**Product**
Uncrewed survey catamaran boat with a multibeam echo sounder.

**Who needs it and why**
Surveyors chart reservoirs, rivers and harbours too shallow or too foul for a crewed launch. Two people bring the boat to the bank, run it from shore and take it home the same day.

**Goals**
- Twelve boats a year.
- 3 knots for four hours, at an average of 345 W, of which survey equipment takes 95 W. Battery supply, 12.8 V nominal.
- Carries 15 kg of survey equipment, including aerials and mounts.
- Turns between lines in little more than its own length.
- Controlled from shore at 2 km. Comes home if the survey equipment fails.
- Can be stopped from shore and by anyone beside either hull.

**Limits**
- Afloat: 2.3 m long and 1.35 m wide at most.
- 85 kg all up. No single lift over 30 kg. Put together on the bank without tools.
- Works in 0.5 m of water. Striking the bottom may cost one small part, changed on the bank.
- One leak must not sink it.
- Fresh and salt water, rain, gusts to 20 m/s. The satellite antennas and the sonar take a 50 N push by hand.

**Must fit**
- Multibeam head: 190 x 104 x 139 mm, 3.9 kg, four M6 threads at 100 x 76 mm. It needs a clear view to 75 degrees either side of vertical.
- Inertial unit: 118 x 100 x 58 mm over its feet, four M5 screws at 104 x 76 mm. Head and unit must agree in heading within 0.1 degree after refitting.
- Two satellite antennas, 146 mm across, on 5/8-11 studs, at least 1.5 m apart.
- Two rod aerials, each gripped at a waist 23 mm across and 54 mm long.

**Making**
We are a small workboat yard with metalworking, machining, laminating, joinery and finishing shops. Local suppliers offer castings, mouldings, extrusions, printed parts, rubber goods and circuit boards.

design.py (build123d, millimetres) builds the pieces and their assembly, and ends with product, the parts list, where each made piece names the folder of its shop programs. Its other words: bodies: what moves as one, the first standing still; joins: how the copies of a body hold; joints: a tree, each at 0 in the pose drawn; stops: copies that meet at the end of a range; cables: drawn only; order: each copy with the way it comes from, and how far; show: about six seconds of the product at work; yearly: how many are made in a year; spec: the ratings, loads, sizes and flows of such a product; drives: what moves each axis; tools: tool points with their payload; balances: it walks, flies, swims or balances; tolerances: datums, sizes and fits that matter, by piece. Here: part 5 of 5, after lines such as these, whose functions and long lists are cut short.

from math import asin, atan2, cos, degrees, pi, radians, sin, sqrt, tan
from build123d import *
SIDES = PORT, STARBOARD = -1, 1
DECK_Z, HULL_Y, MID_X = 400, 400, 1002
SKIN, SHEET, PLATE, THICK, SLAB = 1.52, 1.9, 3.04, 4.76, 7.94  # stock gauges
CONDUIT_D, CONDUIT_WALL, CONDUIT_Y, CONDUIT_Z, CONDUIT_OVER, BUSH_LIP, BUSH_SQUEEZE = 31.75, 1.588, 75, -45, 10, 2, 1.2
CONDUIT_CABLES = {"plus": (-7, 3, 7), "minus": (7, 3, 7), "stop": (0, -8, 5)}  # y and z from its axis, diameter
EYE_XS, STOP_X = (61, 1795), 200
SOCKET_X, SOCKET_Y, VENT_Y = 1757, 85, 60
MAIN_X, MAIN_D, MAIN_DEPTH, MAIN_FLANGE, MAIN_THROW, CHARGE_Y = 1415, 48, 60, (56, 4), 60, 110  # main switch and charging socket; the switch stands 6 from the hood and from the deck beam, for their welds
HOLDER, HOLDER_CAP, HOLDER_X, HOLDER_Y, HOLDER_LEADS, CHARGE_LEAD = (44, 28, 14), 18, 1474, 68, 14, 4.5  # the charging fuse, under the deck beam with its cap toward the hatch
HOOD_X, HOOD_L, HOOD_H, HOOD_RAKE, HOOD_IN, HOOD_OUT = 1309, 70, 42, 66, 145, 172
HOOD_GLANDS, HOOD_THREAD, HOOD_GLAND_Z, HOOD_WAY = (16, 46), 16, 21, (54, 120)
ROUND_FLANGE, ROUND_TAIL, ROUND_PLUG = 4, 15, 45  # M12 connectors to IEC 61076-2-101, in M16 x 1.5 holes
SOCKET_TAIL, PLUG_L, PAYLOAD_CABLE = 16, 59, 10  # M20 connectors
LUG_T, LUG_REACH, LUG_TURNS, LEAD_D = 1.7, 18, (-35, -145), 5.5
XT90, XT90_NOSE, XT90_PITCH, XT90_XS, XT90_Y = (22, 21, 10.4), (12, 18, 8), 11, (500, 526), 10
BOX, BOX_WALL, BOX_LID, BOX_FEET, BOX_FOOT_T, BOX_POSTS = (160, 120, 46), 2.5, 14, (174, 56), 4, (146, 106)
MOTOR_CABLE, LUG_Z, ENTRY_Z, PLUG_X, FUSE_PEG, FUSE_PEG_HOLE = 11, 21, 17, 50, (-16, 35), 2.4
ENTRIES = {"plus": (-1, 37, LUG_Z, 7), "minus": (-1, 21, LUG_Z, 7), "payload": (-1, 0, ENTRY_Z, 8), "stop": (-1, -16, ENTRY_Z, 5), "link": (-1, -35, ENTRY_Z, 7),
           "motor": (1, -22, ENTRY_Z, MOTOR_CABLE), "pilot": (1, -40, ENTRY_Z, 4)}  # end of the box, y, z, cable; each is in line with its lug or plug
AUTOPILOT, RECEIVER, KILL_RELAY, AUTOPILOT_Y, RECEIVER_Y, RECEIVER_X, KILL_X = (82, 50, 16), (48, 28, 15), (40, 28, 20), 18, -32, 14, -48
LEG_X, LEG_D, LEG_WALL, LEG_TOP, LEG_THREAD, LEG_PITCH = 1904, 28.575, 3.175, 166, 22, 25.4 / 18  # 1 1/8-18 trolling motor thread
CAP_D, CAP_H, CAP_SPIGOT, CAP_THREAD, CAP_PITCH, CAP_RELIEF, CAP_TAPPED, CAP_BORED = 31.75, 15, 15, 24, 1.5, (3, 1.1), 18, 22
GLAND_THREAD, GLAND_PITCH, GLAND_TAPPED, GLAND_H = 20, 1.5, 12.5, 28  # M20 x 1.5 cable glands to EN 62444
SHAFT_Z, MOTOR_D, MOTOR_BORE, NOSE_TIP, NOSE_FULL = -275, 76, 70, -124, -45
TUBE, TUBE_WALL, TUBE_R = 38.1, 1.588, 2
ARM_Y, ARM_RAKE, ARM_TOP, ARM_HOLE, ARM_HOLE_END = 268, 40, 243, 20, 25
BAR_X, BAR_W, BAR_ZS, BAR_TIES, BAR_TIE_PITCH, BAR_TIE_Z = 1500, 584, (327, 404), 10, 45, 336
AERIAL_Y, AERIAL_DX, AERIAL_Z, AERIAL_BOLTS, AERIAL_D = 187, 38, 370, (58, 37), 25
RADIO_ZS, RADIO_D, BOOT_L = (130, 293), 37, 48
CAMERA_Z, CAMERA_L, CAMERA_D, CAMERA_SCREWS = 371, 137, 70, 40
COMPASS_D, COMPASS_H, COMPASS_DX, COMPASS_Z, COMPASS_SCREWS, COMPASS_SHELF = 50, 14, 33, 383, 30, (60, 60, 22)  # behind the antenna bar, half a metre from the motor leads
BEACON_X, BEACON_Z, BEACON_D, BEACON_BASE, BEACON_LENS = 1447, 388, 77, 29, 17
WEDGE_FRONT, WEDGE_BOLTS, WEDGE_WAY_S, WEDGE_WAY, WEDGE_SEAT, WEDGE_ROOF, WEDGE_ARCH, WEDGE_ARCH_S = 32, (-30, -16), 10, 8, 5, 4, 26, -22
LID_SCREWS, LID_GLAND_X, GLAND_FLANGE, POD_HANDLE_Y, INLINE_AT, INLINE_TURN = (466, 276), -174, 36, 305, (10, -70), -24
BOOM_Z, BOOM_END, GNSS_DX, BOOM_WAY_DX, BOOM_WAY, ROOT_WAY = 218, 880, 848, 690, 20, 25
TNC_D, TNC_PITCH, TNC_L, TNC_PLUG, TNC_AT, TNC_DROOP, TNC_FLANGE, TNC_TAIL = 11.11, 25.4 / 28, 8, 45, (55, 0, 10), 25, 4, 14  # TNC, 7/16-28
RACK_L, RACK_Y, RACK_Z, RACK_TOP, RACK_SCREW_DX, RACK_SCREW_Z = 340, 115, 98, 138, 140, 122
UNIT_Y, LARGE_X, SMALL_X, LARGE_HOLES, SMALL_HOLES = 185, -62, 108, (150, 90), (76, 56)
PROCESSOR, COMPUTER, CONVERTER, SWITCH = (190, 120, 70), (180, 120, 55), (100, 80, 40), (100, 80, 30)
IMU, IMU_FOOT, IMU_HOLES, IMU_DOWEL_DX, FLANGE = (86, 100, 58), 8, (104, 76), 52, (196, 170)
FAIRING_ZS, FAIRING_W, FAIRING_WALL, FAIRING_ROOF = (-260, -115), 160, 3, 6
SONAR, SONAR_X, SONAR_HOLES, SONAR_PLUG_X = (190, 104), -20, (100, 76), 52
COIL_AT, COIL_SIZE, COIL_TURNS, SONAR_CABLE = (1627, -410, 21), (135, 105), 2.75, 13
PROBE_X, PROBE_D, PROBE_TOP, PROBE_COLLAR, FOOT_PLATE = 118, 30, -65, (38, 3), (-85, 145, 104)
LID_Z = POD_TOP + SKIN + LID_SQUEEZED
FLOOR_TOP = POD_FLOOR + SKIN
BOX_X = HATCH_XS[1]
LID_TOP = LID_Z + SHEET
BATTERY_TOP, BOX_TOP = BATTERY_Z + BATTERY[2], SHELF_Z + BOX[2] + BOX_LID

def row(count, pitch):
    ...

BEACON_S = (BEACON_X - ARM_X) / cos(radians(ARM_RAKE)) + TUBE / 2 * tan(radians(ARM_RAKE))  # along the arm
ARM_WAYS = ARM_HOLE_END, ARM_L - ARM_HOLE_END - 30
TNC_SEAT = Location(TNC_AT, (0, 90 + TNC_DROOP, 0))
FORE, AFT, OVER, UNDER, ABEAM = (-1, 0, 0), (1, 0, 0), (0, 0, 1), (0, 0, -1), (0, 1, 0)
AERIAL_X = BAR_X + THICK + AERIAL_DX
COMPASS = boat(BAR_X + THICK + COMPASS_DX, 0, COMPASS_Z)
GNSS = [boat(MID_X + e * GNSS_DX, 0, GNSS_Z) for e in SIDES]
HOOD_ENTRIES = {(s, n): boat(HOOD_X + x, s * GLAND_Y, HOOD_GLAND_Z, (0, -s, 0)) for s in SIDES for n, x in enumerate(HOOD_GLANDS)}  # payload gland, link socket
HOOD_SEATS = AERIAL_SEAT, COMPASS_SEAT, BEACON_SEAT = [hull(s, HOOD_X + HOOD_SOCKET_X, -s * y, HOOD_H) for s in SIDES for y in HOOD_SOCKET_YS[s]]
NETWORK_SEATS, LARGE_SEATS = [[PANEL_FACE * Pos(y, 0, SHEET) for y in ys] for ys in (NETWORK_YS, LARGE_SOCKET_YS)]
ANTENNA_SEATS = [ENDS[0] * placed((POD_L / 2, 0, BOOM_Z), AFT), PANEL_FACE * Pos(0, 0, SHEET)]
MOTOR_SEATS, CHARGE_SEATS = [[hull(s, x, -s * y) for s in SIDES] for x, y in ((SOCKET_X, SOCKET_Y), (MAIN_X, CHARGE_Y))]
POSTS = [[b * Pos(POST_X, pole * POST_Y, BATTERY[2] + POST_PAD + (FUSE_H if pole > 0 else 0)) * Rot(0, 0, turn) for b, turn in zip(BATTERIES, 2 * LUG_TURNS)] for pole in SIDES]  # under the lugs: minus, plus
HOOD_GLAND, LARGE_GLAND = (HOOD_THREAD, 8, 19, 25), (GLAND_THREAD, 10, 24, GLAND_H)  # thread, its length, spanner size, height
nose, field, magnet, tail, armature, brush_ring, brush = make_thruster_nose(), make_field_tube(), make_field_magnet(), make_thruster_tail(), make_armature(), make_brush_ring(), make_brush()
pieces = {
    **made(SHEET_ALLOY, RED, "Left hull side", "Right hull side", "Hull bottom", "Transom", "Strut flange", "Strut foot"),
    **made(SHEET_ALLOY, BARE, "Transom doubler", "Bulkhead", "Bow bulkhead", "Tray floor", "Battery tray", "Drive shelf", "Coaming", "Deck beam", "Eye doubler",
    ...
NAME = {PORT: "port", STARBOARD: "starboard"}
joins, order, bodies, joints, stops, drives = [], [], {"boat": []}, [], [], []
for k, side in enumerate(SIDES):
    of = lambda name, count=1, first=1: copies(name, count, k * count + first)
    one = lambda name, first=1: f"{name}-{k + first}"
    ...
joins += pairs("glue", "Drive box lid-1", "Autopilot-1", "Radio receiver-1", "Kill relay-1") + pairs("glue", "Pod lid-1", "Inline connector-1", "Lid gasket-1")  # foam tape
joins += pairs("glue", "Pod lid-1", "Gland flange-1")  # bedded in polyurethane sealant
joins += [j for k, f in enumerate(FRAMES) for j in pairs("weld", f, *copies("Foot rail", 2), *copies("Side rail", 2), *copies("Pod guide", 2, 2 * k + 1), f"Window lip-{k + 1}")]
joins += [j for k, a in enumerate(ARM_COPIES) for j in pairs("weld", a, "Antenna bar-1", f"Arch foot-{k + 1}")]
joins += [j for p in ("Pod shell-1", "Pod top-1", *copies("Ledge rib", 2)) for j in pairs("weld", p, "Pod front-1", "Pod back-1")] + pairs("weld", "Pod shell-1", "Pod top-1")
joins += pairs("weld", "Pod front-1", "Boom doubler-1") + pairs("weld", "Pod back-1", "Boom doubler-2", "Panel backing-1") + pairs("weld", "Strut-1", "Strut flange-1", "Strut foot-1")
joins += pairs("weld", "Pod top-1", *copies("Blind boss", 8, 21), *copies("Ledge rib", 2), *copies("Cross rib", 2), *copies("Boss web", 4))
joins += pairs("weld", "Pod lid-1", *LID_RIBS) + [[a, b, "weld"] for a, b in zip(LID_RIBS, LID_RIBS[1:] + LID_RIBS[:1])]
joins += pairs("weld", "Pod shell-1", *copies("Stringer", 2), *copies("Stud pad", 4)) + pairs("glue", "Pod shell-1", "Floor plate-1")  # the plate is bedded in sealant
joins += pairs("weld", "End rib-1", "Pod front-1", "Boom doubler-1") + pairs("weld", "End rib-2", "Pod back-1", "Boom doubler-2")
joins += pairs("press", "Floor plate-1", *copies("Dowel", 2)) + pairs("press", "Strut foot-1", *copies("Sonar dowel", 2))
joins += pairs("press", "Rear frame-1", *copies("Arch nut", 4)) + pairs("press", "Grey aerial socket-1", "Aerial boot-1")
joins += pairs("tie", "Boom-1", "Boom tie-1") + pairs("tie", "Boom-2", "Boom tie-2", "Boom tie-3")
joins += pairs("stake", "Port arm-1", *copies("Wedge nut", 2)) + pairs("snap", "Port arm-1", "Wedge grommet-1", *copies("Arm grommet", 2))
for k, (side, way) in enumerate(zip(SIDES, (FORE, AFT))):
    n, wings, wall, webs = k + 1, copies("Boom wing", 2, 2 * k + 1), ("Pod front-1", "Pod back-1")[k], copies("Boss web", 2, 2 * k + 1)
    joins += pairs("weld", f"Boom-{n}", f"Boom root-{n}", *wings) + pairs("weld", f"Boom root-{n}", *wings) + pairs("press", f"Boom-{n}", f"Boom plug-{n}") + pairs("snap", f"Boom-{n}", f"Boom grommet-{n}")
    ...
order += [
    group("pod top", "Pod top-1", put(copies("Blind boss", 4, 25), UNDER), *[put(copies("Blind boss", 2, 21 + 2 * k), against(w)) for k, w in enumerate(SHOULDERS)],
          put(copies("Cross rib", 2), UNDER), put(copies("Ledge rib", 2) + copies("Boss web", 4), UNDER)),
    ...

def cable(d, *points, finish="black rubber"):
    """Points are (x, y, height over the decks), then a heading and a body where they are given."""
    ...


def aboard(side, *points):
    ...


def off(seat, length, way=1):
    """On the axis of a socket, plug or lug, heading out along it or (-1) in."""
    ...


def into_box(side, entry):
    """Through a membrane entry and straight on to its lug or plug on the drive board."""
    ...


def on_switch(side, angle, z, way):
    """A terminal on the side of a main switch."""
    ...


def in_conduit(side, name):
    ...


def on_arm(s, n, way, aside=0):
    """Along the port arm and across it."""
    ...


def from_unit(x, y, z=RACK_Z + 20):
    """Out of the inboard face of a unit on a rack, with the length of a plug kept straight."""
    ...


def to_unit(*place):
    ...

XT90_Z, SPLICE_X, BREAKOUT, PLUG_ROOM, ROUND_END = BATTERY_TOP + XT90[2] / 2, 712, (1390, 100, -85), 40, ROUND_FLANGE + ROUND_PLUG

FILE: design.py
PROCESSOR_Y, COMPUTER_Y, SMALL_Y, CONVERTER_X = PROCESSOR[1] / 2 - UNIT_Y, UNIT_Y - COMPUTER[1] / 2, UNIT_Y - CONVERTER[1] / 2, MID_X + SMALL_X
PORTS = dict(zip(("computer", "power", "radio", "camera", "autopilot", "processor"), [(MID_X - SMALL_X + x, -SMALL_Y) for x in row(6, 16)]))  # on the Ethernet switch
IMU_TOP, PILOT = FLOOR_TOP + SLAB + IMU[2], ENTRIES["pilot"][1]
COIL = [(COIL_AT[0] + COIL_SIZE[0] * sin(a), COIL_AT[1] + COIL_SIZE[1] * cos(a), COIL_AT[2] + (SONAR_CABLE + 0.3) * a / (2 * pi)) for a in [k * pi / 4 for k in range(int(8 * COIL_TURNS) + 1)]]
INLINE_WAY = Vector(1, 0, 0).rotate(Axis.Z, INLINE_TURN)
INLINE_ENDS = [(*(Vector(MID_X + INLINE_AT[0], INLINE_AT[1], LID_TOP + 11) + INLINE_WAY * 65 * e), tuple(INLINE_WAY)) for e in SIDES]

# Rails
#   12.8 V in each hull: two LiFePO4 batteries of 30 Ah, each with a 40 A fuse and a plug on 6 mm2 leads, spliced to 10 mm2 to the main switch on deck.
#     It turns both poles to the drive board (run), to nothing, or to the charging socket (14.6 V, 20 A, on 2 x 4 mm2), through a 25 A fuse within 80 of the switch.
#     Rubber boots cover both studs of each battery.
#   Nine tenths of the four batteries' 1.5 kWh last 4 hours at 345 W: 250 W for 3 knots, 95 W for the payload. Every socket in a hull has an insulating body, so neither pole touches it.
#   Drive rail, 12.8 V 25 A: fuse F1, relay K1 (40 A), H-bridge Q1 to Q4 on drivers U1 and U2, the shunt that limits the motor to 30 A, then 2 x 4 mm2 through the deck socket and the leg to the brushes.
#   Stop loop, 12.8 V 0.2 A: one NC contact of the hull's own stop button and, by the link cable, one of the other's. It feeds the latch K2, K1's coil and the precharge of the bridge.
#     Both hulls' loops also pass the kill relay in the port stop cable. The receiver works it directly, and it opens on the shore's stop switch or when the link is lost.
#     Last in each loop is Q7, which the timer U9 keeps on only while the controller sends its heartbeat: 0.1 s after it disarms, loses the CAN bus or hangs, K1 is open.
#     A stop of any kind drops both relays, and K2 then holds the low-side gates off even if K1 sticks. Its end starts nothing: the operator must arm again, with the throttle at zero.
#   Payload rail, 12.8 V 7.5 A (13 A at most) from either hull alone: fuse F2 (15 A) and an ideal diode, so that neither hull feeds the other, on 2 x 2.5 mm2 and 20 A pins to the pod's converter. The stops leave it on.
#   5 V 1 A from U3 on each board, behind fuse F3, with its input shared by diodes over the link cable, so that either hull keeps the controls up: the controllers; the autopilot, its GNSS compass, the receiver and the kill relay to port (0.8 A); the beacon to starboard.
#   CAN joins the autopilot and, by the link cable, both boards: throttle and arming one way; battery voltage and current, motor current and the state of the stops the other, for the return on low charge.
#     On each board a TVS array guards it behind the link socket (D6) and the pilot socket (D7).
#   The autopilot has its own position and heading from the GNSS compass on the arch, on its second CAN port, and its own telemetry through the receiver, so that it comes home without the pod.
#   The port payload cable also carries the autopilot's Ethernet to the switch, for missions, and an isolated pair with the inertial unit's finer position and heading.
#   24 V 6 A from the converter: sonar processor (head and probe), computer, inertial unit (both antennas) and switch. That feeds camera and data radio by passive PoE, on the two spare pairs of their four-pair cables.
cables = []
for k, side in enumerate(SIDES):
    leg_body, i, gland, link = f"{NAME[side]} leg", -side, HOOD_ENTRIES[side, 0], HOOD_ENTRIES[side, 1]
    breakout = aboard(side, (BREAKOUT[0], i * BREAKOUT[1], BREAKOUT[2], (1, -i * 0.3, -0.4)))
    at_holder = lambda y, way: (HOLDER_X - HOLDER[0] / 2, i * (HOLDER_Y + y * HOLDER_LEADS / 2), -SKIN - THICK - HOLDER[2] / 2, way)
    at_charge = lambda x: off(CHARGE_SEATS[k] * Pos(x, 0), -SOCKET_TAIL)
    at_relay = lambda y, way: (BOX_X + KILL_X - KILL_RELAY[0] / 2, RECEIVER_Y + y, BOX_TOP + KILL_RELAY[2] / 2, way)
    stop_run = aboard(side, (STOP_X, 0, -38, UNDER), (240, 12, -68), (350, 52, -80), (520, 77, -88), (680, 77, -72)) + in_conduit(side, "stop")
    for pole, name, finish, tier in ((1, "plus", "red rubber", -34), (-1, "minus", "black rubber", -52)):
        lane = CONDUIT_Y + CONDUIT_CABLES[name][0]
        splice = aboard(side, (SPLICE_X, lane, CONDUIT_Z + CONDUIT_CABLES[name][1], AFT))
        for n, way in enumerate(SIDES):  # fore and aft battery
            pin, radius, sag = XT90_XS[n] + way * pole * XT90_PITCH / 2, 23 - 5 * pole, (n - 1) * (18 + 6 * pole)
            lug = POSTS[pole > 0][2 * k + n] * Pos(0, 0, LEAD_D / 2) * Rot(0, 90, 0)
            cables += [
                cable(LEAD_D, off(lug, LUG_REACH), *aboard(side, (pin + way * 1.7 * radius, XT90_Y - XT90[0] - 0.7 * radius, XT90_Z + 4 * (pole > 0), (-way, -1, 0)) if n and pole > 0 else
                                                           (pin + way * radius, XT90_Y - XT90[0] - radius, XT90_Z, (-way, 0, 0)), (pin, XT90_Y - XT90[0], XT90_Z, ABEAM)), finish=finish),
                cable(LEAD_D, *aboard(side, (pin, XT90_Y + XT90[0], XT90_Z, ABEAM), (pin + 45, lane, XT90_Z + sag, AFT), (640, lane, XT90_Z + sag, AFT)), *splice, finish=finish),
            ]
        cables += [
            cable(7, *splice, *in_conduit(side, name), *on_switch(side, 135, tier, -1), finish=finish),
            cable(7, *on_switch(side, 0, tier, 1), *into_box(side, name), finish=finish),
        ]
    if side == PORT:
        cables += [
            cable(5, *stop_run, *aboard(side, (1375, 50, -92), (1440, 0, -92), (1490, -22, -80), at_relay(7, AFT))),
            cable(5, *aboard(side, at_relay(-7, FORE), (1502, -32, -104, (0, 0.3, -1))), *into_box(side, "stop")),
        ]
    else:
        cables += [cable(5, *stop_run, *aboard(side, (1375, 55, -98), (1440, -16, -122)), *into_box(side, "stop"))]
    cables += [
        cable(CHARGE_LEAD, *on_switch(side, 90 * i, -34, 1), *aboard(side, at_holder(-1, AFT)), finish="red rubber"),
        cable(CHARGE_LEAD, *aboard(side, at_holder(1, FORE), (MAIN_X + 15, i * (CHARGE_Y - 22), -40, (-0.6, i, -0.3))), at_charge(4), finish="red rubber"),
        cable(CHARGE_LEAD, *on_switch(side, 90 * i, -52, 1), *aboard(side, (MAIN_X - 3, i * (CHARGE_Y - 36), -52, (0, i, 0))), at_charge(-4)),
        cable(MOTOR_CABLE, *aboard(side, (LEG_X, 0, SHAFT_Z + 24, OVER, leg_body), (LEG_X, 0, LEG_TOP + CAP_H + GLAND_H, OVER, leg_body), (LEG_X - 12, side * 33, 244, (-0.35, side, 0)), (LEG_X - 32, side * 66, 207, (-0.35, 0, -1)),
                                   (LEG_X - 72, side * 24, 160), (SOCKET_X + 24, i * 62, 126)), off(MOTOR_SEATS[k], PLUG_L + 6, -1), off(MOTOR_SEATS[k], PLUG_L - 12, -1)),
        cable(MOTOR_CABLE, off(MOTOR_SEATS[k], -SOCKET_TAIL, -1), *aboard(side, (SOCKET_X + 4, i * 42 - 11, -90)), *into_box(side, "motor")),
        cable(PAYLOAD_CABLE, off(LARGE_SEATS[k], PLUG_L - 12), off(LARGE_SEATS[k], PLUG_L), (1364, side * 123, 78, (0.3, -side * 0.85, -0.8)), (1352, side * 102, 40, (-0.9, side * 0.05, -0.8)), off(gland, 106, -1), off(gland, -HOOD_GLAND[1], -1),
              *aboard(side, (HOOD_X + HOOD_GLANDS[0] + 2, i * 109, -14, (0.15, 0, -1))), *breakout),
        cable(8, *breakout, *aboard(side, (1455, i * 30, -140)), *into_box(side, "payload")),
        cable(7, off(link, -ROUND_TAIL, -1), *aboard(side, (HOOD_X + HOOD_GLANDS[1], i * 112, -6, UNDER), (1368, i * 98, -48), (1375, i * 45 - 15, -76), (1445, -46, -104)), *into_box(side, "link")),
    ]
pilot_entry = [(BOX_X + BOX[0] / 2 + 28, PILOT, BOX_TOP - 12, UNDER)]
tail, large_tail = lambda seat: off(seat, -ROUND_TAIL, -1), lambda n, y=0, z=0: off(LARGE_SEATS[n] * Pos(y, z), -SOCKET_TAIL, -1)
cables += [
    cable(7, off(HOOD_ENTRIES[PORT, 1], ROUND_END), (HOOD_X + HOOD_GLANDS[1], 0, 12), off(HOOD_ENTRIES[STARBOARD, 1], ROUND_END, -1)),  # link
    cable(6, *aboard(PORT, (*BREAKOUT, (1, -0.3, -0.4)), (1470, 75, -92), (1520, 28, -82), (BOX_X - AUTOPILOT[0] / 2, AUTOPILOT_Y, BOX_TOP + 8, AFT))),  # Ethernet, position and heading
    cable(4, *aboard(PORT, (BOX_X + AUTOPILOT[0] / 2, AUTOPILOT_Y, BOX_TOP + 8, AFT), (BOX_X + 88, -12, BOX_TOP + 12), *pilot_entry), *into_box(PORT, "pilot")),
    cable(3, *aboard(PORT, (BOX_X + RECEIVER_X + RECEIVER[0] / 2, RECEIVER_Y, BOX_TOP + 8, AFT), (BOX_X + 58, -15, BOX_TOP + 8, ABEAM), (BOX_X + AUTOPILOT[0] / 2, AUTOPILOT_Y - 16, BOX_TOP + 8, FORE))),
    cable(3, *aboard(PORT, *[(BOX_X + x, RECEIVER_Y, BOX_TOP + 8, AFT) for x in (KILL_X + KILL_RELAY[0] / 2, RECEIVER_X - RECEIVER[0] / 2)])),  # the kill relay's supply and signal
    cable(5, (AERIAL_X, -AERIAL_Y, RADIO_ZS[1], UNDER), (AERIAL_X, -AERIAL_Y, RADIO_ZS[1] - BOOT_L, UNDER), (1515, -190, 195), (1455, -205, 150), (1378, -300, 140), off(AERIAL_SEAT, ROUND_END, -1)),  # control aerial
    cable(5, tail(AERIAL_SEAT), *aboard(PORT, (1372, 50, -14, (1, -0.4, 0)), (1410, 43, -14, AFT), (1490, 36, -22), (1575, -22, -38), (BOX_X + RECEIVER_X - 12, RECEIVER_Y, BOX_TOP + RECEIVER[2], UNDER))),
    cable(4, off(COMPASS * Pos(0, 0, COMPASS_H / 2) * Rot(90, 0, 0), COMPASS_D / 2), (1530, -62, 372), (1512, -110, 340), (1508, -150, BAR_TIE_Z, (0, -1, 0)), (1508, -215, BAR_TIE_Z - 2), (1502, -255, 312),
          on_arm(ARM_WAYS[1], -TUBE / 2 - 4, OVER), on_arm(ARM_WAYS[1] - 18, -4, FORE, -5), on_arm(ARM_HOLE_END + 20, 0, FORE, -5), on_arm(ARM_HOLE_END, -TUBE / 2 - 2, UNDER, -4.5),
          (1356, -302, 180), (1350, -360, 148), off(COMPASS_SEAT, ROUND_END, -1)),  # GNSS compass
    cable(4, tail(COMPASS_SEAT), *aboard(PORT, (1372, 30, -14, (1, 0.3, 0)), (1410, 35, -14, AFT), (1480, 28, -26), (1535, 6, -74), (BOX_X - AUTOPILOT[0] / 2, AUTOPILOT_Y - 16, BOX_TOP + 8, AFT))),
    cable(4, (BEACON_X, -ARM_Y, BEACON_Z + 4, UNDER), (BEACON_X, -ARM_Y, BEACON_Z - 11, UNDER), on_arm(BEACON_S + WEDGE_WAY_S, TUBE / 2 + 5, UNDER), on_arm(BEACON_S + WEDGE_WAY_S, TUBE / 2 - 4, UNDER),
          on_arm(BEACON_S - 8, -2, FORE), on_arm(ARM_HOLE_END + 20, 0, FORE), on_arm(ARM_HOLE_END, -TUBE / 2 - 2, UNDER),
          (1352, -235, 170), (1335, -120, 142), (1335, 120, 140), (1343, 295, 138), off(BEACON_SEAT, ROUND_END, -1)),  # beacon

    cable(4, tail(BEACON_SEAT), *aboard(STARBOARD, (1372, -50, -14, (1, 0.4, 0)), (1410, -43, -14, AFT), (1490, -40, -22), (1640, -45, -58), *pilot_entry), *into_box(STARBOARD, "pilot")),
    cable(8, large_tail(1), (CONVERTER_X + CONVERTER[0] / 2 + 10, 160, RACK_Z + 20, FORE), (CONVERTER_X + CONVERTER[0] / 2, 160, RACK_Z + 20, FORE)),
    cable(8, large_tail(0, 0, 4), (1215, -105, 128), (1218, 60, 142), (1215, 165, 136), (CONVERTER_X + CONVERTER[0] / 2, 205, RACK_Z + 24, FORE)),
    cable(3, large_tail(0, -4, -5), (1195, -100, 78), (1110, -30, 74), (MID_X + IMU[0] / 2, -20, IMU_TOP - 18, FORE)),  # position and heading
    cable(5.5, large_tail(0, 4, -5), (1195, -80, 92), (1100, -35, 102), (960, -35, 106), *to_unit(*PORTS["autopilot"])),
    cable(SONAR_CABLE, (MID_X + SONAR_PLUG_X, 0, FAIRING_ZS[1] - FAIRING_ROOF + 30, OVER), (1052, -24, -42), (1056, -100, -20), (1130, -168, -15), (1290, -175, -14), (1410, -180, -2), (1490, -215, 20), (1560, -278, 22), *COIL,
          (1478, -300, 70), (1455, -170, 98), (1400, -92, 98), off(LARGE_SEATS[2], PLUG_L, -1), off(LARGE_SEATS[2], PLUG_L - 12, -1)),
    cable(SONAR_CABLE, large_tail(2), (1165, -42, 128), *to_unit(1112, PROCESSOR_Y, 140)),
    cable(5, off(GNSS[0] * TNC_SEAT, TNC_PLUG), (285, 0, 246, AFT), (MID_X - BOOM_WAY_DX, 0, BOOM_Z + TUBE / 2, (1, 0, -1)), (350, 0, BOOM_Z, AFT), off(ANTENNA_SEATS[0], TNC_FLANGE + TNC_PLUG, -1)),  # fore antenna, inside its boom
    cable(5, off(ANTENNA_SEATS[0], -TNC_TAIL, -1), (800, 5, 180), (835, 20, 100), (900, 20, 77), (MID_X - IMU[0] / 2, 20, IMU_TOP - 18, AFT)),
    cable(5, off(GNSS[1] * TNC_SEAT, TNC_PLUG), (1966, -10, 222), (1950, -22, 194), (1918, -26, 190), (1880, -25, 216), (1835, -23, 228), (1780, -23, 210), (1650, -25, 166), (1500, -20, 140), (1390, -2, 105),
          off(ANTENNA_SEATS[1], TNC_FLANGE + TNC_PLUG, -1)),  # aft antenna, under its boom
    cable(5, off(ANTENNA_SEATS[1], -TNC_TAIL, -1), (1130, 10, 82), (MID_X + IMU[0] / 2, 20, IMU_TOP - 18, FORE)),
    cable(5.5, (BAR_X - 11, 0, CAMERA_Z - 31, UNDER), (1480, 32, 308), (1468, 130, 304), (1445, 222, 305), (1420, 232, 255), (1405, 180, 175), (1385, 105, 115), off(NETWORK_SEATS[1], ROUND_END, -1)),  # camera
    cable(5.5, tail(NETWORK_SEATS[1]), (1170, 55, 118), (1060, 5, 132), (940, -20, 130), *to_unit(*PORTS["camera"])),
    cable(5.5, (AERIAL_X, AERIAL_Y, RADIO_ZS[0], UNDER), (1525, 172, 82), (1455, 90, 68), (1375, 48, 90), off(NETWORK_SEATS[0], ROUND_END, -1)),  # data radio
    cable(5.5, tail(NETWORK_SEATS[0]), (1170, 28, 104), (1060, 0, 116), (925, -5, 116), *to_unit(*PORTS["radio"])),
    # the two leads to the lid have 300 to spare, so that it can be laid beside the opening
    cable(6, *from_unit(1005, PROCESSOR_Y, 152), (965, -20, 160), (925, 75, 168), (860, 95, 172), (830, 30, 175), (850, -55, 180), (900, -65, 188), (900, -15, 198), (850, 0, 208),
          (MID_X + LID_GLAND_X, 0, LID_Z - 12, OVER), (MID_X + LID_GLAND_X, 0, LID_TOP + 32, OVER), (862, -10, 320), (915, -28, 290), INLINE_ENDS[0], finish="white plastic"),
    cable(4, (MID_X, 0, LID_TOP - 10, UNDER), (1025, -25, 212), (1100, -30, 205), (1145, 35, 198), (1100, 100, 190), (1025, 95, 180), (990, 45, 150), (MID_X - 20, 30, IMU_TOP, UNDER)),
    cable(5, INLINE_ENDS[1], (1180, -160, 262), (1280, -198, 264), (1328, -205, 248), (1348, -200, 175), (1392, -165, 75), (1392, -105, -2), (1250, -30, -12), (1150, -3, -12),
          (MID_X + PROBE_X, 0, PROBE_TOP + 20, UNDER)),  # sound velocity probe
    cable(5, *from_unit(CONVERTER_X - 40, SMALL_Y), (1042, 58, RACK_Z + 20, FORE), *to_unit(1015, COMPUTER_Y)),
    cable(5, *from_unit(CONVERTER_X - 20, SMALL_Y), (1040, 35, 142), (915, 15, 140), *to_unit(*PORTS["power"])),
    cable(5, *from_unit(CONVERTER_X, SMALL_Y), (1095, 15, 148), *to_unit(1075, PROCESSOR_Y)),
    cable(5, *from_unit(CONVERTER_X + 20, SMALL_Y), (1122, 50, 78), (1085, 8, 64), (MID_X + IMU[0] / 2, 0, IMU_TOP - 30, FORE)),
    cable(5.5, *from_unit(865, COMPUTER_Y), *to_unit(*PORTS["computer"])),
    cable(5.5, *from_unit(984, PROCESSOR_Y), (959, -60, RACK_Z + 20, FORE), *to_unit(*PORTS["processor"])),
    cable(5, (MID_X + 25, -45, IMU_TOP, OVER), (MID_X + 25, -50, 120), *to_unit(MID_X + 25, PROCESSOR_Y, 140)),  # attitude and timing pulse
]

TURNS = 360 * 6
product = {
    "name": "Uncrewed survey catamaran with multibeam sonar pod",
    "yearly": 12,
    "pieces": pieces,
    "bodies": bodies,
    "joins": joins,
    "tolerances": {"together": [["Floor plate", "Strut flange"]]},  # their dowel holes are reamed through both; the flange's are then opened to a sliding fit
    "joints": joints,
    "stops": stops,
    "drives": drives,
    "tools": [{"on": "Sonar head-1", "at": [MID_X + SONAR_X, 0, DECK_Z + FAIRING_ZS[0]], "payload_kg": 15}],
    "balances": True,  # it floats level, its decks 140 clear of the water; the hulls hold 198 litres, in four compartments each
    "cables": cables,
    "order": order,
    "show": [
        {"light": True, "seconds": 0.5},
        {"move": {"port propeller": TURNS, "starboard propeller": TURNS}, "seconds": 2, "steady": True},
        {"move": {"port propeller": 1.5 * TURNS, "starboard propeller": 0.5 * TURNS}, "seconds": 1.2, "steady": True},
        {"move": {"port propeller": 2.5 * TURNS, "starboard propeller": 1.5 * TURNS}, "seconds": 2, "steady": True},
    ],
    # 40 kg light ship, and an estimated 13 kg of batteries and 15 kg of survey equipment, booms and aerials
    "spec": {"grams": 68000, "size": [None, 2 * 600, None], "volts": 12.8, "watts": 345, "run_hours": 4,
             "loads": [{"on": "Thruster nose-1", "newtons": 175, "way": list(AFT), "at": [LEG_X, -HULL_Y, DECK_Z + SHAFT_Z]}]},  # peak thrust, astern
}
